**Background**

We run spot-welding and heavy handling cells and repair the machines ourselves. Guns and grippers have outgrown our present arms. We need a floor-mounted, six-axis industrial robot arm, 150 a year across our plants and those of our partners.

**Goals**

- Carry 165 kg, with the load's centre up to 200 mm beyond the tool face and 150 mm off its axis.
- Reach 2,500 mm, measured level from the vertical axis to the wrist centre.
- Axis speeds, from the floor up: 130, 110, 130, 175, 170 and 280 degrees a second.
- Serve stations over at least 315 degrees round itself.
- Return to a taught position within 0.1 mm.
- Our fitters must be able to change any motor on the floor without parting the arm's joints, and to exchange the wrist as one unit.

**Constraints**

- Two-shift running among weld spatter, dust and splashes: IP54.
- Supply: 400 V three-phase, 10 kW average. The controller stands in its own cabinet.
- Mass: 1,400 kg at most, for our cranes.
- The foot and its connections, without the cable plugs, stay within a floor plate 800 mm square. The plate has four 16 mm dowels at ±265 mm in both directions. It has eight M20 bolts, two at each corner, at ±238/±292 and ±292/±238 mm.
- Tools fit ISO 9409-1-100-6-M8.
- Safety to ISO 10218-1. Axes 1 to 3 need mechanical stops that hold at full load and speed. Every axis must be movable by hand control with the drives dead.

The designer's answer:

**What 165 kg does at full stretch**

The worst hold is with the lower arm leaning 76 degrees forward and the upper arm level. The load's centre is then 2.57 m from axis 2, which makes 165 × 9.81 × 2.57 = 4.2 kN m. I estimate the arm's own weight at another 5.3 kN m, so axis 2 holds about 9.5 kN m. Axis 3 holds about 3.8 kN m. Axis 5 sees 165 × 9.81 × 0.45 = 730 N m from the load and a little from its own fork. Axis 6 sees 165 × 9.81 × 0.15 = 243 N m.

**Links and reach**

The shoulder stands 385 mm ahead of axis 1 and 680 up. At 340 the reach would end at 2,458 mm, 42 short. Standing further forward tilts reducer 1 a little harder, but spares axis 2. The lower arm is 1,000 long. The forearm runs 225 above the elbow and 1,125 forward to the wrist centre. Longer links would add moment to every joint below them.

The lower arm lies on one side only, bolted to the faces of two reducers. A forked arm would be stiffer in twist, but it needs a second bearing at each joint and traps the motors. Here all the hub screws face outward. The 21 M12 screws at the shoulder, on a 116 radius, hold 21 × 65 kN × 0.15 × 0.116 m = 23.7 kN m by friction, against a peak of 12.2.

**Helping axis 2 against gravity**

A 35 N m motor through a ratio of 159 gives 5.6 kN m, and the reducer is rated at 4.9. Neither holds 9.5. A larger reducer and motor would do it, but they would draw more power on every lift. A gas cylinder is compact, but it loses pressure and needs charging equipment on site.

I choose coil springs in a pivoted shell behind the shoulder. With the arm upright the rod points almost at axis 2 and gives next to no moment. Leaning either way draws the rod out. At 76 degrees it pulls about 19.5 kN on a 226 mm lever, 4.4 kN m.

Three nested springs share the force. One spring of the outer one's size (20 wire, 188 mean diameter) would carry 8 × 19,500 × 188 / (π × 20³) = 1,170 MPa alone, far above the 810 MPa of shear that wire of 1,450 MPa tensile strength may carry. The middle spring is wound the other way, so that the coils cannot screw into each other.

**Reducers and motors**

Taught positions need low backlash under shock, so every axis has a bought cycloidal reducer with its own main bearings. Two motor sizes cover the arm: 5.5 kW for axes 1 to 3 and 2.6 kW for the wrist.

| Axis | Overall ratio | Motor at full speed, rpm | Motor's rated torque at the axis, N m | Reducer rated, N m |
|---|---|---|---|---|
| 1 | 134.7 | 2,918 | 4,710 | 3,136 |
| 2 | 159 | 2,915 | 5,560 | 4,900 |
| 3 | 129 | 2,795 | 4,510 | 3,724 |
| 4 | 101.4 | 2,958 | 1,270 | 980 |
| 5 | 104.4 | 2,959 | 1,300 | 980 |
| 6 | 64.1 | 2,993 | 800 | 500 |

The motors allow 3,000 rpm. The reducers are the weaker partner throughout, so the drives must cap the torque. Reducer 1's bearings take 20.6 kN m of tilting, against about 12 at rest at full stretch. A hard stop of axis 2 at its peak adds at least 12.2 + 4.4 − 9.5 = 7.1, which makes 19 or more, so the margin left must be worked out before release.

Axis 1 has a spur stage on top of its reducer, with the motor to one side, which leaves the centre open for a cable tube of 76 bore. Motors 2 and 3 sit directly on their axes.

**Turning the wrist from behind the elbow**

Motors in the wrist would hang 35 kg at the end of the forearm and put cables through twisting joints. Instead three motors sit behind the elbow gearcase. They drive three concentric shafts: a 62 tube, a 38 tube and a 20 bar. Mitre gears turn the drive for axes 5 and 6, and spur gears carry axis 6 along the fork's far cheek.

Each shaft is located at the elbow and ends in a greased sliding spline. Heat can lengthen it, and the wrist pulls off after 16 collar screws.

The 20 bar is the delicate one. At 2,660 rpm it runs at about 80% of its first critical speed (some 3,300 rpm over 0.86 m). It is straightened to 0.2 run-out and has 2 mm of room all round. Turning axis 4 also drags axes 5 and 6, which the controller must make up for.

**Stopping a runaway turn**

A fixed block with a crush tube on each side, and the dog that strikes it, would use about 278 mm of arc at a radius of 272. That leaves some 300 degrees, too few. So a dog under the turntable drags a slider, and both ends of the range share one place, which gives 350 degrees. The slider is pinned to a 38 rod that slides in two ears on the base. A mild steel tube folds against the ear and is then replaced. Axes 2 and 3 stop on polyurethane pads on lugs of the lower arm.

**Iron, plate and gears at 150 a year**

The large housings are sand castings in ductile iron. Weldments would need many curved plates, stress relief and the same machining. Aluminium would save mass that the cranes do not ask for, and would give up stiffness. The forearm is 108 outside and 76 inside at its thinnest, and at rest is stressed to only about 18 MPa there and 24 nearer the elbow.

Castings carry 3 mm of machining stock and, in general, 1 to 2 degrees of draft. The turntable, elbow housing, wrist housing and fork have rooms that cross each other, so they are cast between printed sand cores. The balancer's brackets are laser-cut 25 mm S355 plate. Spur gears are 16MnCr5, hobbed, case-hardened and ground. Diamond pins clock the reducer joints, so that a replaced unit returns to its angle.

**Cables, sealing and the dead-drive case**

Six power and six encoder cables and an earth wire rise through the tube. Four pairs go on through windows in the lower arm, with a slack loop at the shoulder and another at the elbow. No wiring runs beyond the elbow housing. Two sockets sit on a plate at the rear of the base, and the leads behind it have slack to draw it off by 250 mm.

Behind a hatch in that plate are six brake buttons and an enable button, fed by a separate 24 V supply. With the drives dead, a brake opens only while both its own button and the enable button are held.

Lip seals, O-rings, gaskets and flange sealant close the joints. Grease rooms have plugs for filling and draining.

**Building and repairing it**

The order is base and stop, turntable on reducer 1, lower arm, elbow, forearm with its shafts, then wrist, fork and flange. The balancer goes on with the arm upright, and the harness last. The balancer's cap is closed in a guarded press, because the springs start with 9.5 kN. A jack screw in the cap's vent later takes that load off the eye pin.

Each motor comes out backwards with its pinion or input gear. The arm must be propped first. Two reamed holes across each joint take a gauge for setting zero.

**Check against the brief**

The model does not yet have the changes that this list asks for before release: it still has the crush tube with its thinner wall and the polyurethane pads on axes 2 and 3.

- **Payload:** met at the wrist: about 770 N m on axis 4 or 5 against 960 rated, 243 on axis 6 against 500. At full stretch axis 2 holds 5.1 kN m after the balancer, against a drive rating of 4.7. Axis 3 holds 3.8 against 3.7. Both are far below peak, but continuous holding there is missed by up to 9%, and by about 12% on axis 2 with the lower arm leaning 64 degrees back and the forearm reaching backwards. Long waits belong on the brakes, which the controller must set by itself in these poses. That spares the motors, which otherwise hold with up to 1.12 × 4,700 / 159 = 33 of their rated 35 N m. The reducers stay loaded, but their rating is for turning, not for standing.
- **Reach:** met. 385 + 1,000 × sin 76° + 1,147 = 2,502 mm.
- **Speeds:** met by each axis alone. When axis 4 or 5 turns as well, axes 5 and 6 may have to slow by up to 2%, because their motors must also make up for the drag.
- **Turn:** met, 350 degrees.
- **Repeatability 0.1 mm:** to be tested.
- **Motor and wrist exchange:** met by the layout. The widest pinion, 86 mm across, passes its 92 mm way, and 16 screws free the wrist.
- **Two-shift life, weld spatter, IP54 and 10 kW average:** to be tested.
- **400 V three-phase:** met, all six motors are 400 V types.
- **Mass:** met on an estimate of 1,250 kg against 1,400.
- **Floor plate:** met. The foot reaches 332 mm to each side of the axis and the sockets 351 behind it. The bolts and dowels match.
- **Tool face:** met, with six M8 on a 100 circle, a 125 boss, a 63 recess and an 8 mm pin hole.
- **Safety to ISO 10218-1:** to be assessed together with the cabinet and its stop circuits.
- **Stops:** missed on axes 2 and 3, and on axis 1 if its motor keeps pushing, perhaps even if it does not; axis 1 is the first test to run. The load at 2.95 m brings 3.7 kJ and the arm 2.6 to 3.4 more, 6.3 to 7.1 in all. A tube should absorb about 6.6 kJ (100 kN over 66 mm), so it may fall 0.5 short with the motor off. A motor that still pushes with its capped peak of 7.8 kN m adds 7.8 × 66 / 272 = 1.9 kJ, which is too much for the tube. A speed limit at full stretch would miss the brief, so before release the tube needs a thicker wall and room for its wider folds, found by crush tests that allow for a motor still pushing; dog, rod and ears must bear the higher force. The pads of axes 2 and 3 would fail at full speed: at axis 2 the load alone brings ½ × 165 × (1.92 × 2.57)² = 2.0 kJ, some 100 MPa on a 70 × 30 pad squeezed by half its 19 mm, far more than polyurethane bears. Before release, steel crush pieces with a longer stroke must replace them without cutting the range, and pass a test at full load and speed.
- **Movement with dead drives:** to be tested. The brake buttons free every axis, with the arm supported, but the force needed to push it through the reducers is not known.

design.py (build123d, millimetres) builds the pieces and their assembly, and ends with product, the parts list, where each made piece names the folder of its shop programs. Its other words: bodies: what moves as one, the first standing still; joins: how the copies of a body hold; joints: a tree, each at 0 in the pose drawn; stops: copies that meet at the end of a range; loops: pins that close a linkage; couples: gears, screws, belts and cables; springs: their two ends; cables: drawn only; order: each copy with the way it comes from, and how far; show: about six seconds of the product at work; stands: false if it is held, hung or bolted down; mounted: what a wall, door or bench holds; yearly: how many are made in a year; spec: the ratings, loads, sizes and flows of such a product; drives: what moves each axis; tools: tool points with their payload; tolerances: datums, sizes and fits that matter, by piece. Part 1 of 5:

FILE: design.py
"""Six-axis industrial robot arm, 165 kg payload, 2500 reach. The arm points to -x; the lower arm and the balancer lie on the -y side."""
import math
from functools import cache
from typing import NamedTuple

from build123d import *


# ---------------------------------------------------------------- axes
SHOULDER_X, SHOULDER_Z = -385, 680
ARM_LENGTH, ELBOW_OFFSET, FOREARM_LENGTH, HAND_LENGTH = 1000, 225, 1125, 225
ELBOW_Z = SHOULDER_Z + ARM_LENGTH
FOREARM_Z = ELBOW_Z + ELBOW_OFFSET
WRIST_X = SHOULDER_X - FOREARM_LENGTH
RANGE = {1: (-175, 175), 2: (-64, 76), 3: (-74, 100), 4: (-200, 200), 5: (-125, 125), 6: (-360, 360)}
STOCK, DRAFT = 3, 1.5  # machining stock on castings; draft in degrees
PLAY, SEAT, LEAD = 0.04, 0.01, 0.8  # off a pilot; on the seat of a bearing or a pin; lead-in chamfer
WIDE_PLAY, WIDE_TIGHT = 0.14, 0.06  # off a pilot and on a press seat of large diameter
BOND, SHIM = 0.03, 1  # play of a seat that takes retaining compound; the shim pack that sets a mitre gear

# ---------------------------------------------------------------- base and axis 1
FOOT_H, FOOT_HALF, FOOT_CORNER, FOOT_CORNER_R = 32, 332, 228, 88
FOOT_RELIEF, FOOT_PAD, FOOT_PAD_AT = 3, 200, 250  # it stands on four milled pads
FOOT_PIN, FOOT_BOLT_SPREAD, FOOT_BOLT_D, FOOT_PIN_D = 265, 27, 22, 16
BELL = [(24, 294, 3.0), (75, 284, 2.72), (130, 268, 2.35), (180, 252, 2.1), (228, 240, 2.0)]  # height, half width, fullness
BELL_BLEND = [(FOOT_H - 1, 301, 3.0), (FOOT_H + 11, 287, 2.9)]
BELL_WALL, DECK_UNDER, DECK_TOP, BASE_TOP, BASE_RIM_R = 25, 184, 215, 228, 226
BOX_X, BOX_HALF, BOX_TOP = 320, 165, 208
WINDOW_W, WINDOW_H, WINDOW_Z = 256, 124, 120
BULKHEAD_X, BULKHEAD_T = 208, 12  # the wall that shuts the boards' room off from the open base
R1_SEAT, R1_CASE_Z, R1_FACE, R1_TOP = 210, 224, 290, 300  # heights of reducer 1: output face, underside and face of the case, top
R1_D, R1_PILOT, R1_OUTPUT = 440, 380, 300
SLEEVE_D, SLEEVE_BORE, SLEEVE_PILOT, GEAR1_Z = 126, 92, 100, 306
TUBE_D, TUBE_BORE, TUBE_COLLAR, TUBE_Z = 85, 76, 96, 186
TUBE_SEAL = (TUBE_D, 110, 12)
SERVICE_ANGLE, DRAIN_FACE, DRAIN_Z, DRAIN_R, DRAIN_D, DRAIN_THREAD = 120, 253, 197, 85, 12, (16, 1.5)  # the pad of reducer 1's drain, and the radius at which the drain rises
FOOT_EYE = 24  # one bolt hole at each corner is tapped for the eye bolts that lift the robot

# ---------------------------------------------------------------- axis 1 stop
# A dog under the turntable drags a slider, so that both ends of the range can use the same place. The slider is pinned to a rod that slides in two ears, and carries a crush tube on each side.
DOG_R, DOG_D, DOG_Z, DOG_OUT, DOG_IN, DOG_BOSS = 272, 36, 284, 22, 56, (44, 88, 110)
SLIDER_W, SLIDER_L, SLIDER_NOSE, SLIDER_TOP, SLIDER_FREE = 56, 40, 20, 277, 7
SLIDER_PIN_D, SLIDER_PIN_L, SLIDER_PIN_WALL, SLIDER_PIN_CHAMFER, SLIDER_PIN_SLOT = 8, 50, 1.5, 1.8, 0.96  # ISO 8752
STOP_ROD_X, STOP_ROD_Z, STOP_ROD_D, STOP_ROD_L, STOP_FLOOR = 276, 234, 38, 434, 199  # the floor leaves 9 for the folds
CRUSH_D, CRUSH_WALL, CRUSH_L, CRUSH_FLOOR, STOP_RING_T = 52, 3, 97, 5, 4
EAR_W, EAR_TOP, EAR_ROOT = 80, 260, 5  # the ears stand on the box's side walls
DOG_SWELL = math.floor(DOG_BOSS[0] - DOG_BOSS[2] * (math.hypot(*DOG_BOSS[:2]) / DOG_BOSS[1] - 1))  # from the dog's axis to the crest of its rounded boss
EAR_IN = SLIDER_L / 2 + STOP_RING_T + CRUSH_L + SLIDER_FREE

# ---------------------------------------------------------------- turntable and axis 2
DRUM_R, DRUM_Z, DRUM_RIM, LEDGE_Z, DOME_R, DOME_Z, BOSS_R, BOSS_Z = 242, 232, 294, 328, 188, 356, 74, 373
RING_R, RING_Z, DOME_RIBS, DOME_RIB_T = 203, 335, (-22, -40, -55), 12  # the step round the dome; short ribs from it to the outrigger's walls
GEAR_ROOM_R, GEAR_ROOM_Z = 156, 336
TUBE_SEAT = GEAR_ROOM_Z + STOCK
TOWER, TOWER_Z = 186, 425
PILLAR = [(284, -270, -150, -135, 140), (314, -276, -150, -135, 136), (362, -300, -157, -123, 92), (430, -362, -168, -112, 44), (500, -436, -186, -110, 33), (570, -515, -220, -110, 33)]  # z, x0, x1, y0, y1
PILLAR_POCKET = [(-250, 305, 18), (-182, 335, 18), (-224, 540, 12), (-295, 488, 30), (-372, 474, 14), (-308, 400, 80)]
WEB_Y, WEB_T = 46, 12
WEB = [(-235, 320), (150, 320), (150, 600, 40), (20, 658, 60), (-275, 822)]
RIB = [(-186, -60, 0), (-98, -168, 160), (-68, -362, 0)]  # plan of the rib that runs out to the near pad
RIB_T, RIB_TOP = 18, 358
OUTRIGGER_EDGE = [(-200, -110), (-252, -125), (-252, -176, 14), (-92, -234, 80)]  # its floor sweeps forward to the pillar's foot
GUSSET_X, GUSSET = -92, [(-112, 340), (45, 340), (45, 600), (-30, 560, 20)]
NEAR_PAD = [(-82, 311, 4), (229, 311, 4), (232, 385, 60), (258, 450, 8), (190, 450, 20), (120, 400, 40), (-82, 392, 12)]
FAR_PAD = [(178, 311), (255, 311, 8), (298, 385, 30), (298, 472, 10), (212, 472, 10), (178, 400, 30)]
CROSS_WALL_X, CROSS_WALL = 220, [(-80, 300), (-80, 450), (-125, 445, 20), (-168, 412, 40), (-215, 350, 30), (-290, 350, 30), (-360, 430), (-360, 311), (-250, 300)]
PAD_T, WALL, TRANSPORT_PAD = 24, 22, (-286, 108, 312)
SHOULDER_R, SHOULDER_FACE, MOTOR2_FACE = 194, -113, 36

# ---------------------------------------------------------------- lower arm and axis 3
ARM_FACE, ARM_PARTING, ARM_WALL, ARM_EDGE, ARM_SIDE_R, ARM_DRAFT = -280, -232, 19, 8, 3300, 1
ARM_BACK = [(-140, 30), (-150, 180), (-167, 380), (-172, 580), (-168, 780), (-156, 970)]  # y of the inner face along the arm
ARM_WINDOWS, ARM_WINDOW, ARM_PAD, ARM_PAD_Y, ARM_PAD_T = (350, 670), (130, 76), (96, 150), -156, 12  # cable windows in the inner face, each under a pad
LUG_R, LUG_ANGLE, LUG_NOSE, LUG_BACK, LUG_GAP = 228, -7.5, 64, -160, 56
ELBOW_R, ELBOW_FACE, ELBOW_BACK, MOTOR3_FACE = 155, -120, -27, -4


class Hub(NamedTuple):
    """One end of the lower arm. The y values run from the near face inward."""
    z: float
    r: float
    pocket_r: float
    floor: float
    boss_r: float
    field_r: float  # the screws lie in three sunk fields between the ribs
    ribs: float  # angle of the first of three ribs
    tongue: float  # the window's tip, from the hub's centre
    seat: float  # on the reducer's output
    skirt_d: float
    end: float


HUB2 = Hub(0, 183, 169, -175, 66, 140, 30, 258, -146, 334, SHOULDER_FACE - 2)
HUB3 = Hub(ARM_LENGTH, 155, 141, -188, 54, 124, 90, -236, -158, 288, ELBOW_FACE - 2)
TONGUE_W, HUB_RIB, HUB_RIB_H, FIELD_CORNERS, PILOT_H = 94, 18, 18, (12, 30), 5
TONGUE_FLOORS = (HUB2.floor - 6, HUB3.floor - 14)
TONGUE_RECESS, TONGUE_RECESS_AT = (78, 80, 18), -188  # in the floor of the elbow's window: width, length, depth; from the hub's centre
HUB_PAD, HUB_PAD_ANGLE = (161, 30), 220  # a pad on the elbow's hub, behind the beam: radius, width


class Reducer(NamedTuple):
    """A cycloidal reducer, about the face of its case's flange; the output lies toward +z."""
    flange_d: float
    flange_t: float
    body_d: float
    body_l: float
    output_d: float
    output_z: float
    bore: float
    ratio: float


R3_SUNK = 24  # its flange lies inside the elbow's barrel
R2 = Reducer(325, 14, 280, 100, 270, SHOULDER_FACE - HUB2.seat, 52, 159)
R3 = Reducer(295, R3_SUNK, 255, 56, 232, ELBOW_FACE + R3_SUNK - HUB3.seat, 52, 129)
R4 = Reducer(208, 14, 160, 39, 150, 34, 50, 54)
R5 = Reducer(190, 12, 160, 39, 116, 47, 42, 64)
R6 = Reducer(160, 10, 130, 28, 112, 22, 22, 57)
OUTPUT_RECESS = {4: (62, 2), 5: (54, 10)}  # clear of a bearing's inner ring, and of a mitre gear's hub
R1_RATIO, INPUT_D, INPUT_SEAL = 35.61, 50, (50, 68, 8)


class Motor(NamedTuple):
    """An AC servo motor; the shaft points to +z."""
    side: float
    flange_t: float
    length: float
    spigot: float
    bolts: float
    shaft_d: float
    shaft_l: float
    key: float
    end_tap: float
    rotor_d: float
    cap_d: float


BIG = Motor(180, 18, 260, 114.3, 200, 35, 79, 10, 12, 92, 100)
SMALL = Motor(130, 12, 200, 110, 145, 22, 45, 6, 8, 66, 84)
SPIGOT_H, SHAFT_COLLAR, CAP_H, PLUG_H, O_CORD = 6, 6, 16, 24, 2.5
PLUG_D = (28, 24)  # the power and the encoder plug, M23 and M17; both pass the 36 wide cable windows

# ---------------------------------------------------------------- elbow gearcase and forearm; x from the elbow
CASE_FRONT, CASE_BACK, CASE_HALF, CASE_LOW, CASE_TOP, CASE_EDGE, CASE_CORNERS = -104, -4, 120, 102, 362, 14, (20, 44)
CASE_ROOM, CASE_WALL, CASE_MOTORS, ROOT_X, ROOT_BORE = (-94, -13), 13, 13, -128, 162
TOP_BAR, TOP_BARS, TOP_BAR_HOLES = (70, 22, 24), ((-80, 371), (72, 387)), 40  # two bars on its top (y, height), tapped for eye bolts and for the tool's fittings
STOP_BAR = (72, 26, 25)  # the upper stop of axis 3, on its near side: length, width, slant to the buffer's way
ROOT_R, ROOT_T, FOREARM_RIBS, FOREARM_RIB_T = 103, 22, 6, 10
ROOT_STEP_R, FOREARM = 81, [(42, 75), (215, 58), (300, 56), (610, 54)]  # the ring behind the cone; from the root face: distance, radius
NECK_R, NECK_AT, COLLAR_AT, FOREARM_BORE = 70, 612, 716, 76
CLAMP_PADS = ((158, 73), (570, 68))  # bars for the tool cable's clamps: from the root face, top
FOREARM_RIB_END, FOREARM_RING = 275, 400  # where the ribs run out; a stiffening ring inside


class Stage(NamedTuple):
    """A spur stage from a motor to its shaft."""
    module: float
    pinion: int
    wheel: int
    angle: float
    x: float  # rear face of the wheel, from the elbow

    @property
    def distance(self):
        return self.module * (self.pinion + self.wheel) / 2


STAGE = {1: Stage(3, 23, 87, 70, 0), 4: Stage(2, 41, 77, 52.5, -72), 5: Stage(2, 38, 63, 126, -50), 6: Stage(2, 32, 36, -47, -18)}
FACE1, FACE_W = 25, 16  # tooth widths
BACKLASH, CENTRES = 0.06, 0.05  # of a spur mesh, in modules; the zone in which the axes of its seats lie
FLANK_GRADE = 6  # ISO 1328-1: all spur gears go to a gear grinder after hardening; their flanks are hobbed to size here, without its stock

# ---------------------------------------------------------------- wrist; x from the wrist centre
HEAD_R, HEAD_NEAR, HEAD_FAR, HEAD_FLANGE_R, HEAD_BORE = 50, -58, 47, 60, 72
RING1, RING2, WRIST_BACK, R4_FACE = (157, 78), (177, 87), 213, 233  # x, radius
NECK_RIB_X, NECK_RIB_R, NECK_RIB_T, NECK_FLARE = 100, 68, 12, (118, 58)  # four ribs from here up to the first ring; where the neck starts to widen, and its radius at the ring
STUB_BEARING_X = 100
CHEEK_R, CHEEK_IN, CHEEK_OUT = 95, -62, -105
FAR_R, FAR_IN, FAR_FLOOR, FAR_OUT = 63, 52, 72, 88
BRIDGE_X, BRIDGE_NEAR, BRIDGE_BLEND, NOSE_R, NOSE_X, NOSE_BACK = -135, -80, (34, 48), 81, -168, -128
COVER_T, COVER_R, COVER_H = 8, 80, 21
GEAR_COVER_R, GEAR_COVER_T, GEAR_COVER_ROOM = 61, 13, 9.5
CORK_T, CORK_SQUEEZED, COVER_RING, CHEEK_SEAL = 1.5, 1.2, (152, 2), (65, 80, 8)  # seals of the gear cover, the tilt cover and the far cheek
TRANSFER_MODULE, TRANSFER_TEETH, IDLER_TEETH, TRANSFER_Y, TRANSFER_W, CROSS_PITCH = 1.5, 30, 38, 78, 12, 96
IDLER_Z = math.sqrt((TRANSFER_MODULE * (TRANSFER_TEETH + IDLER_TEETH) / 2) ** 2 - (CROSS_PITCH / 2) ** 2)
CARTRIDGE_PILOT, CARTRIDGE_D, CARTRIDGE_NOSE, CARTRIDGE_SCREWS, IDLER_PILOT = 48, 65, 46, 56, 10


class Mitre(NamedTuple):
    """A stock mitre gear, rebored."""
    module: float
    teeth: int
    face: float
    bore: float
    key: float
    hub: float
    toe: float
    back: float


SMALL_MITRE, BIG_MITRE = Mitre(2, 22, 10, 15, 5, 26, 16.5, 37), Mitre(2.5, 26, 10.5, 35, 10, 50, 28.5, 62)  # at peak torque they pass 27 and 47 N m
BIG_MITRE_TOE_BORE, MITRE_BACKLASH = 30, 0.05  # under the large gears' teeth, where no keyway runs; in modules
FLANGE_RING, FLANGE_BOSS, FLANGE_BOSS_H, FLANGE_CIRCLE, FLANGE_RECESS = 160, 125, 24, 100, (63, 6)  # centring boss and recess, bolt circle and pin hole of ISO 9409-1-100-6-M8
FLANGE_ROWS, FLANGE_PITCH, FLANGE_SINK = 34, 26, 16.5


class Coupling(NamedTuple):
    """A greased involute spline, centred on its flanks, on which the wrist plugs into a drive shaft. male and female: from and to, from the wrist centre."""
    module: float
    teeth: int
    male: tuple
    female: tuple

    @property
    def tip(self):
        return round(self.module * (self.teeth + 1.5), 1)

    @property
    def bore(self):
        return round(self.module * (self.teeth - 1.5), 1)

    @property
    def neck(self):
        return math.floor(self.module * (self.teeth - 2.5))


OUTER_SPLINE, MIDDLE_SPLINE, INNER_SPLINE = Coupling(1, 54, (278, 291), (276, 290)), Coupling(1, 32, (244, 261), (242, 260)), Coupling(0.8, 17, (221, 241), (221, 244))  # the inner one meets first, the outer one last
HOB_RUN, BROACH_RUN, LIP_CONE = 12, 4, 20  # run-outs of the splines' tools; degrees of the lead-in for a seal's lip

# ---------------------------------------------------------------- balancer; z along the rod, from the trunnions
BALANCER_Y, TRUNNION_X, TRUNNION_Z = -220, 291, 567
SHELL_R, SHELL_WALL, SHELL_FRONT, SHELL_BACK, SHELL_FLOOR, SHELL_BOSS = 123, 15, 352, -210, 326, 151
GUIDE_D, GUIDE_FLANGE, GUIDE_L, CAP_T = 70, 104, 150, 10
ROD_D, ROD_THREAD, ROD_BACK, PISTON_Z, PISTON_T, PISTON_SINK_D, SEAT_STEP = 40, (24, 2, 30), -160, -170, 20, 33, 10
SPRINGS = {"Outer": (20, 208, 9.5), "Middle": (15, 160, 12), "Inner": (11, 122, 15)}  # wire, outside, working coils
# The middle spring is wound the other way, so that the three cannot screw into each other; all are drawn as plain tubes
SPRING_GRADE = "51CrV4, 1450 MPa"  # peeled bar, hardened and tempered after coiling
SPRING_PRELOAD = {"Outer": 215, "Middle": 210, "Inner": 130}  # together 9.5 kN and 47 N/mm; a full stroke adds at most 390 MPa to the wires' shear, and leaves the gaps of EN 13906-1
EYE_R, EYE_W, EYE_NECK, PIN_D, PIN_FLANGE, PIN_HEAD, PIN_SINK, PIN_L = 38, 46, 80, 40, 76, 5, 2, 108
TRUNNION_D, TRUNNION_PLATE, TRUNNION_T = 35, 90, 12
THRUST_WASHER, ROD_WIPER, CUP_SUNK = (38, 62, 1.5), (ROD_D, 50, 7), 1  # bore, outside, width; how far a needle bearing lies under its face
BRACKET_T, BRACKET_IN, BRACKET_TOP = 25, 153, 637
NEAR_BRACKET = [(-82, 311, 4), (229, 311, 4), (229, 365, 110), (283, 488, 40), (348, 516, 22), (348, BRACKET_TOP), (243, BRACKET_TOP), (235, 612, 30), (120, 523, 260), (-82, 432, 12)]
FAR_BRACKET = [(212, 388, 8), (300, 388, 8), (312, 490, 50), (348, 516, 22), (348, BRACKET_TOP), (243, BRACKET_TOP), (212, 490, 40)]
YOKE_X, YOKE_W, YOKE_R, YOKE_Z, YOKE_WALL, YOKE_FOOT = 296, 102, 179, 608, 22, 18

# ---------------------------------------------------------------- connector plate
PLATE_W, PLATE_H, PLATE_T, PLATE_EDGE = 292, 162, 5, 7
FOAM_T, FOAM_RECESS, FOAM_W = 3, 2, 6  # foam gaskets lie in a recess round their window, so that metal meets metal
SERVICE_Y, SERVICE_WINDOW, SERVICE_W, SERVICE_T = 84, (58, 90), 78, 8  # the hatch over the fuse and the cell; it carries the brake buttons' keys
KEY_D, KEY_FLANGE, KEY_STEM, KEY_WALL, BUTTON_H = 10, 13, 4, 1, 13
LAMP_AT, LIGHT_PIPE, LIGHT_HEAD = (19, 0), (3, 24), (4, 1)  # the lamp of the live rail; the pipe that shows it in the hatch, and its head: diameter, length
SOCKETS, SOCKET_CUT, SOCKET_W, LEVER_W = {"Power": (-39, 130), "Signal": (-107, 103)}, (35, 18), 43, 57  # heavy-duty bulkhead housings, sizes 24 B and 16 B: place, and length between the screws
SOCKET_SCREWS = 32
BRAKE_BOARD, BRAKE_BOARD_Y, BATTERY_BOARD, BATTERY_BOARD_Y = (88, 112), 40, (38, 112), 105
CELL_AT, CELL_PEGS = (-6, 26), ((6, -2.75), (-6, -49.25))  # the holder of the AA cell: its plus lead, and its pegs from there
BOARD_T, BOARD_EDGE, STANDOFF_H, BUTTON_X, BUTTON_PITCH, ENABLE_AT = 1.6, 4.5, 18, 25, 15, (38, -30)
BRAKE_PLUG_X, INLET_Y, BACKUP_PLUG = -36.5, 49, (10, 0)  # the plugs on the two boards

# ---------------------------------------------------------------- harness
POWER_D, ENCODER_D, EARTH_D = {n: 13 if n < 4 else 11 for n in RANGE}, 7, 5
CLIP_W, CLIP_WALL, CLIP_LEGS, CLIP_EAR = 15, 2.8, 2, 11  # cable clamps: band width, band with liner, both legs, from the bundle's edge to the screw
LUG_PALM, LUG_L, LUG_TUBE, LOCK_WASHER = 1.7, 18, 5.5, (6.1, 9.9, 1.6)  # ring terminals, 6 mm2, M6, under a DIN 7980 washer
BAR_L, BAR_W, BAR_H, BAR_SCREWS, BAR_WAY, BAR_PITCH = 92, 10, 12, 82, 5.2, 9  # the earth bar, with eight ways
CORES_D, EARTH_CORE_D = {n: 9 if n < 4 else 7 for n in RANGE}, {n: 4 if n < 4 else 3 for n in RANGE}  # a motor cable without its jacket: phases and brake pair in a sleeve, and the earth core


class Entry(NamedTuple):
    """A split cable entry frame, with two rows of rubber inserts over a cut-out of a heavy-duty connector's size."""
    length: float
    cut: tuple
    screws: tuple
    columns: int

    def insert(self, column, row):
        return ENTRY_PITCH * (column - (self.columns - 1) / 2), ENTRY_PITCH * (row - 0.5)


ENTRY_W, ENTRY_T, ENTRY_PITCH, BASE_ENTRY_Y = 58, 17, 21, -48
BASE_ENTRY, ARM_ENTRY = Entry(147, (112, 36), (130, 32), 5), Entry(120, (86, 36), (103, 32), 4)
BASE_WAYS = {**{(n, 0): BASE_ENTRY.insert(2 + (n - 1) // 2, (n - 1) % 2) for n in RANGE},
             **{(n, 1): (u + 4.5 * (-1) ** n, v) for n in RANGE for u, v in [BASE_ENTRY.insert((n - 1) // 4, (n - 1) // 2 % 2)]},  # encoder cables lie two to an insert
             (0, 2): BASE_ENTRY.insert(1, 1)}  # the earth wire
ARM_WAYS = {(n, kind): ARM_ENTRY.insert(n - 3, kind) for n in (3, 4, 5, 6) for kind in (0, 1)}

# ---------------------------------------------------------------- standard parts
PITCH = {3: 0.5, 4: 0.7, 5: 0.8, 6: 1, 8: 1.25, 10: 1.5, 12: 1.75, 16: 2, 20: 2.5, 24: 3}
CLEARANCE = {3: 3.4, 4: 4.5, 5: 5.5, 6: 6.6, 8: 9, 10: 11, 12: 13.5, 16: 17.5, 20: 22}
HEAD = {3: (5.5, 2.5), 4: (7, 3), 5: (8.5, 4), 6: (10, 5), 8: (13, 6), 10: (16, 8), 12: (18, 10), 16: (24, 14), 20: (30, 17)}  # ISO 4762: head, key
COUNTERBORE = {5: 10, 6: 11, 8: 14.5, 10: 17.5, 12: 20, 16: 26}
KEYWAY = {4: (4, 2.5, 1.8), 5: (5, 3, 2.3), 6: (6, 3.5, 2.8), 10: (8, 5, 3.3)}  # DIN 6885: height, depth in the shaft, in the hub
LOW_KEYWAY = (6, 3.7, 2.4)  # the same of a 10 wide key to DIN 6885-3, for a thin hub
CIRCLIP = {15: (1, 14.3, 3.6, 2.2, 1.7), 35: (1.5, 33, 5.6, 3.9, 2.5), 55: (2, 52, 7.2, 5, 2.5)}  # DIN 471: thickness, groove, lug, back, plier hole
JOINT_PIN = {6: (14, 9), 10: (20, 12)}  # m6: length, and how much of it is pressed in
BEARING = {6009: (45, 75, 16), 6011: (55, 90, 18), 6201: (12, 32, 10), 6202: (15, 35, 11), 6803: (17, 26, 5), 6807: (35, 47, 7), 6813: (65, 85, 10)}
SNAP_RING = (26, 1.2, 27, 1.7)  # for a bore: bore, thickness, groove, width
SMALL_SHIM, BIG_SHIM, WIDE_WASHER = (15, 21, SHIM), (35, 45, SHIM), (6.4, 18, 1.6)  # DIN 988 and DIN 9021: bore, outside, thickness
DRILL_POINT = 0.3  # height of a 118 degree point, per mm of diameter


class Needles(NamedTuple):
    """A drawn cup needle bearing. seal: the width of the lip seal at its +z end."""
    bore: int
    d: int
    length: int
    needle: float
    count: int
    seal: float = 0


NEEDLE_WALL, CUP_PRESS = 1, 0.03  # a drawn cup takes its size from its bore, which is this much smaller (P6): the balancer's pins are 0.02 under size, and only swing
NEEDLES = {"Needle": Needles(17, 23, 12, 2, 22), "Eye": Needles(PIN_D, 47, 18, 2.5, 36, 2), "Trunnion": Needles(TRUNNION_D, 42, 18, 2.5, 32, 2)}

X, Y, Z = Vector(1, 0, 0), Vector(0, 1, 0), Vector(0, 0, 1)
HERE = Location()


# ================================================================ drawing aids
def frame(at, up=Z, spin=0):
    """A place whose z points along up."""
    up = Vector(up).normalized()
    side = X if abs(up.X) < 0.9 else Y
    return Location(Plane(at, x_dir=side - up * side.dot(up), z_dir=up)) * Rotation(0, 0, spin)


def lifted(place, z):
    return place * Pos(0, 0, z)


def turned_over(place, z=0):
    return place * Pos(0, 0, z) * Rotation(180, 0, 0)


def axis_of(place):
    return Plane(place).z_dir


def side_view(y):
    """For outlines in x and z; its own z points to the near side."""
    return frame((0, y, 0), -Y)


def end_view(x):
    """For outlines in y and z; its own z points to the rear."""
    return frame((x, 0, 0), X)


def polar(r, angle):
    return r * math.cos(math.radians(angle)), r * math.sin(math.radians(angle))


def circle_of(d, count, start=0):
    return [polar(d / 2, start + 360 * k / count) for k in range(count)]


def corners_of(w, h):
    return [(sx * w / 2, sy * h / 2) for sx, sy in ((1, 1), (-1, 1), (-1, -1), (1, -1))]


def outline(corners):
    """A face through (x, y) or (x, y, corner radius)."""
    area = sum(a[0] * b[1] - a[1] * b[0] for a, b in zip(corners, [*corners[1:], corners[0]]))
    corners = corners if area > 0 else corners[::-1]
    points, turns = [Vector(*c[:2]) for c in corners], []
    for k, (p, c) in enumerate(zip(points, corners)):
        back, on = (points[k - 1] - p).normalized(), (points[(k + 1) % len(points)] - p).normalized()
        r, half = (*c, 0)[2], math.radians(back.get_angle(on)) / 2
        turns.append((p + back * r / math.tan(half), p + (back + on).normalized() * (r / math.sin(half) - r), p + on * r / math.tan(half)) if r else (p, p))
    edges = []
    for turn, following in zip(turns, [*turns[1:], turns[0]]):
        edges += [Edge.make_three_point_arc(*turn)] if len(turn) == 3 else []
        edges.append(Edge.make_line(turn[-1], following[0]))
    return Face(Wire(edges))


def rounded_box(x0, x1, y0, y1, r):
    return outline([(x0, y0, r), (x1, y0, r), (x1, y1, r), (x0, y1, r)])


def oblong(w, h, r):
    return rounded_box(-w / 2, w / 2, -h / 2, h / 2, r)


def slot(length, width, angle=0):
    x, r = (length - width) / 2, width / 2
    sides = [e for k in (1, -1) for e in (Edge.make_three_point_arc((k * x, -k * r), (k * (x + r), 0), (k * x, k * r)), Edge.make_line((k * x, k * r), (-k * x, k * r)))]
    return Face(Wire(sides)).rotate(Axis.Z, angle)


def disc(d):
    return Face(Wire.make_circle(d / 2))


def prism(face, place, height, edge=0, ends=(0, -1)):
    """The face drawn along the place's z, its end edges rounded."""
    solid = Solid.extrude(face, Z * height)
    if edge:
        solid = solid.fillet(edge, [e for k in ends for e in solid.edges().group_by(Axis.Z)[k]])
    return solid.moved(place)


def spun(corners, place=HERE):
    """A section of (radius, z) or (radius, z, corner radius) about the place's z."""
    return Solid.revolve(outline(corners).rotate(Axis.X, 90), 360, Axis.Z).moved(place)


def rod(d, z0, z1, place=HERE):
    return Solid.make_cylinder(d / 2, abs(z1 - z0)).moved(lifted(place, min(z0, z1)))


class Turned(NamedTuple):
    """A turned shape: from start, each (diameter, z) runs up to that z. A bore of 0 is solid."""
    start: float
    outside: list
    inside: list = ()
    chamfer: float = 0.5
    bore_chamfer: float = 0  # if it differs
    cones: dict = {}  # by z: the diameter from which a lead-in for a seal's lip rises

    def contour(self, inner=False):
        """(radius, z) from end to end, with a chamfer on each outer corner."""
        steps, way, size = (self.inside, -1, self.bore_chamfer or self.chamfer) if inner else (self.outside, 1, self.chamfer)
        points, z0 = [], self.start
        for k, (d, z1) in enumerate(steps):
            c0, c1 = (size * (d > 0 and (not 0 <= j < len(steps) or way * (d - steps[j][0]) > 2.2 * size)) for j in (k - 1, k + 1))
            (c0, l0), (c1, l1) = (((d - self.cones[z]) / 2, round((d - self.cones[z]) / 2 / math.tan(math.radians(LIP_CONE)), 1)) if c and not inner and z in self.cones else (c, c) for c, z in ((c0, z0), (c1, z1)))
            points += [(round(r, 4), z) for r, z in ((d / 2 - way * c0, z0), (d / 2, z0 + l0), (d / 2, z1 - l1), (d / 2 - way * c1, z1))]
            z0 = z1
        return list(dict.fromkeys(points)) or [(0, self.start), (0, self.outside[-1][1])]


def revolved(shape):
    """Adds a turned shape to the part."""
    for inner, mode in ((False, Mode.ADD), (True, Mode.SUBTRACT)):
        runs, run = [], []
        for r, z in [*shape.contour(inner), (0, None)]:
            runs, run = (runs, run + [(r, z)]) if r else (runs + [run] * bool(run), [])
        for run in runs:
            revolve(Plane.XZ * outline([(0, run[0][1]), *run, (0, run[-1][1])]), Axis.Z, mode=mode)


# ================================================================ machined features; each place lies at the mouth, its z pointing out
class Bore(NamedTuple):
    """A round face or seat. cored: the hole that is there before; fit: finished to H7 (H8 over 100, JS7 round the play of a bonded ring), with a lead-in."""
    at: Location
    d: float
    depth: float
    cored: float = 0
    fit: bool = False

    def tool(self):
        r, c = self.d / 2, LEAD * self.fit
        return spun(list(dict.fromkeys([(0, 0), (r + c, 0), (r, -c), (r, -self.depth), (0, -self.depth)])), self.at)


class Pad(NamedTuple):
    """A flat, milled over a rectangle. root: the radius between it and its walls."""
    at: Location
    w: float
    h: float
    depth: float = STOCK + 1
    root: float = 0

    def tool(self):
        return prism(oblong(self.w, self.h, 10), self.at, -self.depth, self.root, [0])


class Drilled(NamedTuple):
    """A hole. pitch: tapped to its depth; sink: a counterbore (diameter, depth); on: drilled so much further, as a passage."""
    at: Location
    d: float
    depth: float
    pitch: float = 0
    sink: tuple = ()
    reamed: bool = False
    on: float = 0

    @property
    def drill(self):
        """The drill's diameter, and the depth of its full diameter."""
        if self.pitch:
            return round(self.d - self.pitch + 0.01, 1), self.depth + 2 * self.pitch + self.on
        return (self.d - 0.2, self.depth + 0.5) if self.reamed else (self.d, self.depth)

    def tool(self):
        d, depth = self.drill
        mouth = [(self.sink[0] / 2, 0), (self.sink[0] / 2, -self.sink[1]), (self.d / 2, -self.sink[1])] if self.sink else [(self.d / 2, 0)]
        return spun(list(dict.fromkeys([(0, 0), *mouth, (self.d / 2, -self.depth), (d / 2, -self.depth), (d / 2, -depth), (0, -depth - DRILL_POINT * d)])), self.at)


class Keyseat(NamedTuple):
    """The seat of a DIN 6885 A key in a shaft along z, on its +x side."""
    shaft_d: float
    z: float
    width: float
    length: float
    low: bool = False

    @property
    def form(self):
        return LOW_KEYWAY if self.low else KEYWAY[self.width]

    @property
    def at(self):
        return frame((self.shaft_d / 2 - self.form[1], 0, self.z), X, 90)

    def tool(self):
        return prism(slot(self.length, self.width), self.at, self.form[0])


class Groove(NamedTuple):
    """The groove of a circlip in a shaft along z: it starts at z, and runs from there the given way."""
    shaft_d: int
    z: float
    way: int = -1

    @property
    def cut(self):
        """Diameter, from and to."""
        t, d, *_ = CIRCLIP[self.shaft_d]
        return d, *sorted((self.z, self.z + self.way * (t + (0.1 if t < 2 else 0.15))))

    @property
    def ring(self):
        return Pos(0, 0, self.z - CIRCLIP[self.shaft_d][0] * (self.way < 0))

    def tool(self):
        return Recess(*self.cut).tool()


class Recess(NamedTuple):
    """A turned groove along z, round a shaft or in its bore."""
    d: float
    z0: float
    z1: float
    inside: bool = False

    def tool(self):
        return rod(*self[:3]) if self.inside else spun([(self.d / 2, self.z0), (self.d, self.z0), (self.d, self.z1), (self.d / 2, self.z1)])


def faced(place, d, cored=0):
    """Takes the stock off a round face."""
    return Bore(lifted(place, STOCK + 1), d, STOCK + 1, cored)


def padded(place, w, h):
    return Pad(lifted(place, STOCK + 1), w, h)


def machine(features):
    """Cuts faces and seats, then the holes, from the part."""
    for drilled in (False, True):
        if tools := [f.tool() for f in features if isinstance(f, Drilled) == drilled]:
            add(tools, mode=Mode.SUBTRACT)


def keyway(bore, width, z0, z1, low=False):
    """Cuts a hub's DIN 6885 keyway, on the +x side."""
    extrude(Pos(0, 0, z0) * rounded_box(0, bore / 2 + (LOW_KEYWAY if low else KEYWAY[width])[2], -width / 2, width / 2, 0), z1 - z0, dir=Z, mode=Mode.SUBTRACT)


def seen_from(place, features):
    """Features of the assembly in a piece's own coordinates."""
    return [f._replace(at=place.inverse() * f.at) for f in features]


class Screws(NamedTuple):
    """Cap screws through the joint at face, whose z points to the heads."""
    face: Location
    spots: list
    size: int
    length: int
    grip: float

    def places(self, z=None):
        return [self.face * Pos(x, y, self.grip if z is None else z) for x, y in self.spots]

    def tapped(self, depth=0):
        pitch = PITCH[self.size]
        return [Drilled(p, self.size, depth or math.ceil(self.length - self.grip + 1.5 * pitch), pitch) for p in self.places(0)]

    def cleared(self, sunk=0):
        return [Drilled(p, CLEARANCE[self.size], self.grip + sunk + 1.5, sink=(COUNTERBORE[self.size], sunk) if sunk else ()) for p in self.places(self.grip + sunk)]


def involute(teeth, module, r, backlash=BACKLASH):
    """Half the angle that a tooth spans at radius r."""
    pitch_r, pressure = teeth * module / 2, math.radians(20)
    there = math.acos(min(pitch_r * math.cos(pressure) / r, 1))
    return (math.pi - backlash) * module / 4 / pitch_r + math.tan(pressure) - pressure - math.tan(there) + there


def toothed(teeth, module, backlash=BACKLASH):
    """The outline of an involute spur gear; a tooth lies on +x."""
    r = teeth * module / 2
    flank = [(r + h * module, math.degrees(involute(teeth, module, r + h * module, backlash))) for h in (-0.95, -0.5, 0, 0.5, 1)]
    root, step = (r - 1.25 * module, flank[0][1] + math.degrees((0.22 if teeth < 80 else 0.18) * module / r)), 360 / teeth
    edges = []
    for a in (k * step for k in range(teeth)):
        rising, falling = ([Vector(polar(at, a + way * half)) for at, half in flank[::-way]] for way in (-1, 1))
        gap = [falling[-1], polar(root[0], a + root[1]), polar(root[0], a + step - root[1]), polar(flank[0][0], a + step - flank[0][1])]
        edges += [Edge.make_spline(rising), Edge.make_three_point_arc(rising[-1], polar(r + module, a), falling[0]), Edge.make_spline(falling), *map(Edge.make_line, gap, gap[1:])]
    return Face(Wire(edges))


def meshed(place, teeth, mate, mate_teeth, contact):
    """The place, turned so that the gear's gaps face the mate's teeth; and its turns for one of the mate."""
    angle = lambda p: math.degrees(math.atan2((q := Plane(p).to_local_coords(contact)).Y, q.X))
    run = lambda p: axis_of(p).cross(contact - p.position)
    way = math.copysign(1, run(place).dot(run(mate)))
    return place * Rotation(0, 0, (angle(place) - (way * angle(mate) * mate_teeth - 180) / teeth) % (360 / teeth)), way * mate_teeth / teeth


# ================================================================ where things lie
SHOULDER, ELBOW, WRIST = Pos(SHOULDER_X, 0, SHOULDER_Z), Pos(SHOULDER_X, 0, ELBOW_Z), Pos(WRIST_X, 0, FOREARM_Z)


def on_forearm(x, up=X):
    """On axis 4, x from the elbow."""
    return frame((SHOULDER_X + x, 0, FOREARM_Z), up)


def on_wrist(x=0, y=0, up=X):
    return WRIST * frame((x, y, 0), up)


ROOT = on_forearm(ROOT_X, -X)
COLLAR_END = FOREARM_LENGTH + ROOT_X - R4_FACE
REDUCER = {2: SHOULDER * side_view(SHOULDER_FACE), 3: ELBOW * side_view(ELBOW_FACE + R3_SUNK), 4: on_wrist(R4_FACE, up=-X), 5: on_wrist(y=CHEEK_OUT, up=Y), 6: on_wrist(NOSE_X, up=-X)}
MOTOR = {1: frame((*polar(STAGE[1].distance, STAGE[1].angle), TOWER_Z), -Z, 180), 2: SHOULDER * side_view(MOTOR2_FACE), 3: ELBOW * side_view(MOTOR3_FACE),
         **{n: turned_over(on_forearm(CASE_MOTORS) * Pos(*polar(STAGE[n].distance, STAGE[n].angle))) * Rotation(0, 0, spin) for n, spin in ((4, 0), (5, 90), (6, 0))}}
WHEEL = {1: Pos(0, 0, GEAR1_Z), **{n: on_forearm(STAGE[n].x, -X) for n in (4, 5, 6)}}
ROTOR, TURNS = {2: MOTOR[2], 3: MOTOR[3]}, {}
for n, stage in STAGE.items():
    ROTOR[n], TURNS[n] = meshed(MOTOR[n], stage.pinion, WHEEL[n], stage.wheel, MOTOR[n].position + (WHEEL[n].position - MOTOR[n].position) * (stage.pinion / (stage.pinion + stage.wheel)))

STUBS = on_wrist()  # the two stub shafts, from the cone point of the mitre gears
TILT_INPUT, TURNS["tilt"] = meshed(on_wrist(up=-Y), BIG_MITRE.teeth, STUBS, BIG_MITRE.teeth, WRIST.position + X - Y)
CROSS1, TURNS["cross 1"] = meshed(on_wrist(up=Y), SMALL_MITRE.teeth, STUBS, SMALL_MITRE.teeth, WRIST.position + X + Y)
CARTRIDGES, IDLER_AXIS = [on_wrist(x, up=Y) for x in (0, -CROSS_PITCH)], Pos(0, 0, IDLER_Z) * on_wrist(-CROSS_PITCH / 2, up=Y)
IDLER, _ = meshed(IDLER_AXIS, IDLER_TEETH, CROSS1, TRANSFER_TEETH, (IDLER_AXIS.position + CARTRIDGES[0].position) / 2)
CROSS2, _ = meshed(CARTRIDGES[1], TRANSFER_TEETH, IDLER, IDLER_TEETH, (IDLER_AXIS.position + CARTRIDGES[1].position) / 2)
ROLL_INPUT, TURNS["roll"] = meshed(on_wrist(-CROSS_PITCH, up=-X), SMALL_MITRE.teeth, CROSS2, SMALL_MITRE.teeth, CROSS2.position - X + Y)
IDLER_STUD, TILT_COVER, GEAR_COVER = lifted(IDLER_AXIS, FAR_FLOOR - 1), on_wrist(y=CHEEK_OUT - R5.flange_t, up=-Y), on_wrist(y=FAR_OUT + CORK_SQUEEZED, up=Y)
GEAR_GASKET = lifted(GEAR_COVER, -CORK_SQUEEZED)
SMALL_MITRES, BIG_MITRES = (STUBS, CROSS1, CROSS2, ROLL_INPUT), (STUBS, TILT_INPUT)
FLANGE = lifted(REDUCER[6], R6.output_z)
FLANGE_H = HAND_LENGTH + NOSE_X - R6.output_z

PIN = SHOULDER * side_view(BALANCER_Y) * Pos(*polar(LUG_R, LUG_ANGLE))
PIVOT = Vector(TRUNNION_X, BALANCER_Y, TRUNNION_Z)
BALANCER, ROD_REACH = frame(PIVOT, PIN.position - PIVOT), (PIN.position - PIVOT).length  # its x lies along the trunnions
PIN_CAP, EYE = lifted(PIN, BALANCER_Y - ARM_FACE - PIN_SINK), lifted(BALANCER, ROD_REACH) * Rotation(0, 90, 0)
NEAR_SEAT, FAR_SEAT = side_view(BALANCER_Y - BRACKET_IN), side_view(BALANCER_Y + BRACKET_IN + BRACKET_T)
TRUNNIONS = [frame(PIVOT + way * (BRACKET_IN + BRACKET_T), way) for way in (-Y, Y)]
YOKE = frame((YOKE_X, BALANCER_Y, YOKE_Z), X)
SPRING_SEATS = {name: (PISTON_Z + k * SEAT_STEP, SHELL_FLOOR - k * SEAT_STEP) for k, name in enumerate(SPRINGS)}

PLATE = frame((BOX_X, 0, WINDOW_Z), X)
SERVICE = PLATE * Pos(SERVICE_Y, 0, PLATE_T)
SOCKET_PLACES = [PLATE * Pos(y, 0, PLATE_T) for y, _ in SOCKETS.values()]
BRAKE_BOARD_PLACE, BATTERY_BOARD_PLACE = (PLATE * Pos(y, 0, PLATE_T - STANDOFF_H - BOARD_T) for y in (BRAKE_BOARD_Y, BATTERY_BOARD_Y))
ENTRIES = {"Base": frame((BULKHEAD_X, BASE_ENTRY_Y, WINDOW_Z), X), **{name: SHOULDER * frame((0, ARM_PAD_Y, z), Y, spin) for name, z, spin in zip(("Lower", "Upper"), ARM_WINDOWS, (90, -90))}}
CLIPS = {"Shoulder": (side_view(WEB_Y) * Pos(20, 600), 35), "Elbow": (ELBOW * frame((114, ELBOW_BACK, 0), Y), 35), "Motor": (side_view(WEB_Y) * Pos(-35, 600), 25)}  # place and bore; the cables pass along their y
EARTHS = {"Box": frame((BULKHEAD_X, 70, WINDOW_Z - 30), X, 180), "Arm": ENTRIES["Lower"] * Pos(-55, -39)}  # the wire leaves along their x
EARTH_BAR = frame((BULKHEAD_X, 77, WINDOW_Z + 25), X)
BAR_WAYS = [Pos((k - 3.5) * BAR_PITCH, 0, BAR_WAY) for k in range(8)]
BUTTONS = [(BUTTON_X, (2.5 - k) * BUTTON_PITCH) for k in range(6)]
BUTTON_KEYS = [Pos(BRAKE_BOARD_Y + u - SERVICE_Y, v) for u, v in [*BUTTONS, ENABLE_AT]]  # in the hatch
LAMP_WINDOW = Pos(BRAKE_BOARD_Y + LAMP_AT[0] - SERVICE_Y, LAMP_AT[1], SERVICE_T)


def board_holes(size):
    return corners_of(size[0] - 2 * BOARD_EDGE, size[1] - 2 * BOARD_EDGE)


STANDOFF_SPOTS = [(y + u, v) for y, size in ((BRAKE_BOARD_Y, BRAKE_BOARD), (BATTERY_BOARD_Y, BATTERY_BOARD)) for u, v in board_holes(size)]


class Stop(NamedTuple):
    """A lug on the lower arm with a buffer on each side."""
    axis: Location
    r: float
    lug: float
    span: tuple
    buffer: tuple  # along the radius, along the axis, thickness
    ear_t: float

    def place(self, way, turned=0):
        """On the lug's drafted face: x outward, z the way it swings."""
        return lifted(self.axis * Rotation(0, 0, self.lug + turned) * Pos(self.r, 0) * Rotation(-90 * way, 0, 0), STOP_LUG / 2) * Rotation(-ARM_DRAFT * way, 0, 0)

    def buffers(self):
        return [self.place(way) for way in (-1, 1)]

    def struck(self, way):
        """Where the buffer's face is at the end of its way."""
        return lifted(self.place(way, self.span[way > 0] + way), self.buffer[2])

    def ear(self, way, barrel_r):
        """Stands on the barrel and reaches over the arm's hub."""
        root, a, b = barrel_r - self.r - 35, self.buffer[0] / 2, self.buffer[1] / 2
        plan = [(-a, -b), (a, -b, 4), (a, b + 18, 10), (root, b + 83), (root, b + 8), (-a, b + 8)]
        return prism(outline([(x, way * y, *r) for x, y, *r in plan]), self.struck(way), self.ear_t)


STOP_LUG, BUFFER_FLOOR = 40, 6
STOP2 = Stop(SHOULDER * side_view(SHOULDER_FACE - 17.5), 222, 2, RANGE[2], (70, 30, 25), 48)
STOP3 = Stop(ELBOW * side_view(ELBOW_FACE - 17.5), 180, -19, RANGE[3], (44, 30, 20), 44)
DOG, STOP_ROD = frame((-DOG_R, 0, DOG_Z), -Z), frame((STOP_ROD_X, 0, STOP_ROD_Z), -Y)
CRUSH_TUBES = [frame(STOP_ROD.position + Y * way * (EAR_IN - SLIDER_FREE), -Y * way) for way in (-1, 1)]
DRAIN = frame((*polar(DRAIN_FACE, SERVICE_ANGLE), DRAIN_Z), (*polar(1, SERVICE_ANGLE), 0))


def three_groups(r, count, pitch, first):
    return [polar(r, first + 120 * g + (k - (count - 1) / 2) * pitch) for g in range(3) for k in range(count)]


def beside_pin(d):
    """Eleven of twelve places on a circle; the one on x takes a pin."""
    return circle_of(d, 12)[1:]


def motor_screws(n, motor, size, length):
    return Screws(turned_over(MOTOR[n]), circle_of(motor.bolts, 4, 45), size, length, motor.flange_t)


def shaft_screw(n, motor, length, grip):
    return Screws(lifted(ROTOR[n], motor.shaft_l), [(0, 0)], motor.end_tap, length, grip)


END_WASHER, END_GAP, HUB_SINK, CARRIER_SINK, TILT_SINK, CASE_SINK, DECK_SINK = 5, 0.5, 14, 11, 16, 14, 2
SCREWS = {  # class 12.9; all but the earth screws are set with thread-locking compound, as is the rod's thread in its eye
    "Base screw": Screws(turned_over(HERE, R1_SEAT), circle_of(240, 12, 15), 16, 50, R1_SEAT - DECK_UNDER - DECK_SINK),
    "Centre gear screw": Screws(WHEEL[1], circle_of(113, 6), 6, 20, 10),
    "Turntable screw": Screws(turned_over(HERE, R1_FACE), circle_of(410, 16, 11.25 - STAGE[1].angle), 12, 70, R1_FACE - R1_CASE_Z - CASE_SINK),  # from below
    **{f"Motor {n} screw": motor_screws(n, BIG, 12, 35) for n in (1, 2, 3)},
    **{f"Motor {n} screw": motor_screws(n, SMALL, 8, 25) for n in (4, 5, 6)},
    **{f"Pinion {n} thread lock screw": shaft_screw(n, BIG, 25, END_WASHER + END_GAP) for n in (1, 2, 3)},
    **{f"Pinion {n} thread lock screw": shaft_screw(n, SMALL, 20, END_WASHER + END_GAP) for n in (4, 5, 6)},
    "Shoulder case screw": Screws(REDUCER[2], circle_of(304, 16, 11.25), 12, 35, R2.flange_t),
    "Shoulder hub screw": Screws(lifted(REDUCER[2], R2.output_z), three_groups(116, 7, 10.5, HUB2.ribs + 60), 12, 35, HUB2.seat - HUB2.floor - HUB_SINK),
    "Shoulder inner screw": Screws(lifted(REDUCER[2], R2.output_z), three_groups(87, 2, 20, HUB2.ribs + 60), 16, 40, HUB2.seat - HUB2.floor - HUB_SINK),
    "Elbow case screw": Screws(REDUCER[3], circle_of(276, 24, 7.5), 10, 30, R3.flange_t - 10),
    "Elbow hub screw": Screws(lifted(REDUCER[3], R3.output_z), three_groups(103, 6, 12.5, HUB3.ribs + 60), 10, 35, HUB3.seat - HUB3.floor - HUB_SINK),
    "Elbow inner screw": Screws(lifted(REDUCER[3], R3.output_z), three_groups(77, 2, 22, HUB3.ribs + 60), 16, 40, HUB3.seat - HUB3.floor - HUB_SINK),
    "Forearm screw": Screws(ROOT, [polar(92, 60 * k + side) for k in range(FOREARM_RIBS) for side in (-14, 14)], 10, 40, ROOT_T),
    "Collar screw": Screws(REDUCER[4], circle_of(190, 16, 11.25), 8, 25, R4.flange_t - 7),  # its friction holds 4400 N m

    "Wrist screw": Screws(turned_over(REDUCER[4], R4.output_z), beside_pin(116), 10, 80, R4.output_z + R4.body_l - CARRIER_SINK),
    "Tilt screw": Screws(turned_over(REDUCER[5], R5.output_z), beside_pin(92), 12, 60, R5.output_z + R5.flange_t - TILT_SINK),  # its friction holds 4200 N m, and 5000 with its pin
    "Tilt cover screw": Screws(turned_over(REDUCER[5]), circle_of(175, 16), 8, 35, R5.flange_t + COVER_T),  # its friction holds 4100 N m
    **{f"Cartridge {k + 1} screw": Screws(lifted(p, HEAD_FAR), circle_of(CARTRIDGE_SCREWS, 8, 22.5), 4, 35, FAR_FLOOR - HEAD_FAR) for k, p in enumerate(CARTRIDGES)},
    "Idler screw": Screws(lifted(IDLER_STUD, -5), [(0, 0)], 6, 35, TRANSFER_Y + TRANSFER_W - FAR_FLOOR + 6 + WIDE_WASHER[2]),
    "Gear cover screw": Screws(GEAR_GASKET, [(x, way * z) for x, z in ((43, 34), (-8, 53.5), (-80, 53), (-124, 48)) for way in (1, -1)], 5, 16, CORK_SQUEEZED + GEAR_COVER_T - 5),
    "Nose screw": Screws(REDUCER[6], circle_of(146, 12, 15), 6, 25, R6.flange_t),
    "Flange screw": Screws(FLANGE, [(y, z * FLANGE_PITCH) for y in (-FLANGE_ROWS, FLANGE_ROWS) for z in (-1, 0, 1)], 10, 35, FLANGE_H - FLANGE_SINK),
    "Near bracket screw": Screws(NEAR_SEAT, [(-38, 362), (76, 362), (190, 362), (214, 392), (232, 430)], 16, 35, BRACKET_T - 12),
    "Far bracket screw": Screws(turned_over(FAR_SEAT, BRACKET_T), [(255 + u, -430 + v) for u, v in corners_of(44, 44)], 16, 35, BRACKET_T - 12),
    **{f"{side} trunnion screw": Screws(p, corners_of(64, 64), 12, 35, TRUNNION_T) for side, p in zip(("Near", "Far"), TRUNNIONS)},
    "Yoke screw": Screws(Pos(YOKE_X, BALANCER_Y, BRACKET_TOP), [(26 * (k - 1.5), way * (BRACKET_IN + BRACKET_T / 2)) for way in (-1, 1) for k in range(4)], 8, 35, YOKE_FOOT),
    "Guide screw": Screws(lifted(BALANCER, SHELL_FRONT), circle_of(87, 6), 8, 25, CAP_T),
    "Cap screw": Screws(turned_over(BALANCER, SHELL_BACK), circle_of(2 * SHELL_R - SHELL_WALL, 8, 22.5), 6, 16, CAP_T - 6),
    "Piston screw": Screws(turned_over(BALANCER, ROD_BACK), [(0, 0)], 20, 55, PISTON_T),
    "Pin screw": Screws(PIN_CAP, circle_of(60, 6), 6, 16, PIN_HEAD),
    **{f"{name} buffer {k} screw": Screws(p, [(way * (stop.buffer[0] / 2 - 11), 0) for way in (1, -1)], 6, 16, BUFFER_FLOOR)
       for name, stop in (("Shoulder", STOP2), ("Elbow", STOP3)) for k, p in enumerate(stop.buffers(), 1)},
    "Plate screw": Screws(PLATE, [(y, way * (PLATE_H / 2 - PLATE_EDGE)) for y in (-135, 0, 135) for way in (1, -1)], 6, 12, PLATE_T),
    "Service screw": Screws(SERVICE, [(0, way * (PLATE_H / 2 - PLATE_EDGE)) for way in (1, -1)], 4, 12, SERVICE_T),
    "Socket screw": Screws(lifted(PLATE, PLATE_T), [(y + u, v) for y, length in SOCKETS.values() for u, v in corners_of(SOCKET_SCREWS, length)], 4, 10, 5),
    **{f"{name} entry screw": Screws(p, corners_of(*(BASE_ENTRY if name == "Base" else ARM_ENTRY).screws), 5, 25, ENTRY_T) for name, p in ENTRIES.items()},
    **{f"{name} clip screw": Screws(p, [(d / 2 + CLIP_EAR, 0)], 6, 12, CLIP_LEGS) for name, (p, d) in CLIPS.items()},
    **{f"{name} earth screw": Screws(p, [(0, 0)], 6, 12, LUG_PALM + LOCK_WASHER[2]) for name, p in EARTHS.items()},  # fitted dry, on a spot kept bare of paint
    "Bar earth screw": Screws(EARTH_BAR, [(way * BAR_SCREWS / 2, 0) for way in (1, -1)], 5, 20, BAR_H),  # likewise
    "Board screw": Screws(turned_over(PLATE, PLATE_T - STANDOFF_H), STANDOFF_SPOTS, 3, 6, BOARD_T),
}
DOWEL, DOWEL_WALL, DOWEL_SLOT = (10, 40), 2, 1.2  # ISO 8752
NEAR_DOWELS = [NEAR_SEAT * Pos(x, 348) for x in (31, 136)]
FAR_DOWELS = [turned_over(FAR_SEAT, BRACKET_T) * Pos(255, -430 + v) for v in (-28, 28)]
DOWEL_IN = 16
PINNED = {  # beside its pilot, a diamond pin clocks each joint; by the joint's screws: the piece that the pin is pressed into, its diameter, and its angle on the screws' circle
    "Base": ("Reducer 1 output", 10, 0), "Turntable": ("Turntable", 10, 180 - STAGE[1].angle), "Shoulder case": ("Turntable", 10, 0), "Shoulder hub": ("Reducer 2 output", 10, HUB2.ribs),
    "Elbow case": ("Elbow housing", 10, 0), "Elbow hub": ("Reducer 3 output", 10, HUB3.ribs), "Forearm": ("Elbow housing", 10, 90), "Collar": ("Forearm", 6, 0), "Wrist": ("Wrist housing", 10, 0),
    "Tilt": ("Wrist housing", 10, 0), "Tilt cover": ("Wrist fork", 6, 11.25), "Nose": ("Wrist fork", 6, 0), "Flange": ("Reducer 6 output", 10, 90),
}
PLUG_L, DRAIN_PLUG_L = 8, 10
PLUGS = {  # grease plugs, each with the depth of its hole; every gear room has a way in and a way out, and that of reducer 1 ends at the drain
    "Turntable": [(frame((95, -90, DOME_Z)), 22), (frame((-60, 125, DOME_Z)), 22), (SHOULDER * frame((-SHOULDER_R - 3, -25, 0), -X), 32), (SHOULDER * frame((0, -25, SHOULDER_R)), 30)],
    "Elbow housing": [(ELBOW * frame((-54, 0, CASE_TOP)), 15), (ELBOW * frame((-55, CASE_HALF, 190), Y), 16), (ELBOW * frame((ELBOW_R, -60, 0), X), 36), (ELBOW * frame((0, -60, -ELBOW_R), -Z), 36)],
    "Forearm": [(WRIST * frame((R4_FACE + 65, 0, -NECK_R), -Z), 18)], "Wrist housing": [(WRIST * frame((75, 0, 1 - HEAD_R), -Z), 18)],
    "Wrist fork": [(WRIST * frame((x, y, -FAR_R), -Z), depth) for x, y, depth in ((-120, 0, 38), (-102, (FAR_FLOOR + FAR_OUT) / 2, 26))] + [(on_wrist(y=(FAR_FLOOR + FAR_OUT) / 2, up=Y) * Rotation(0, 0, 70) * frame((FAR_R + 0.5, 0, 0), X), 20)],
    "Tilt cover": [(lifted(TILT_COVER, COVER_H), 11)], "Tool flange": [(lifted(FLANGE, FLANGE_H - FLANGE_RECESS[1]), PLUG_L + 3)],
}
GAUGE_HOLE = (6, 6)
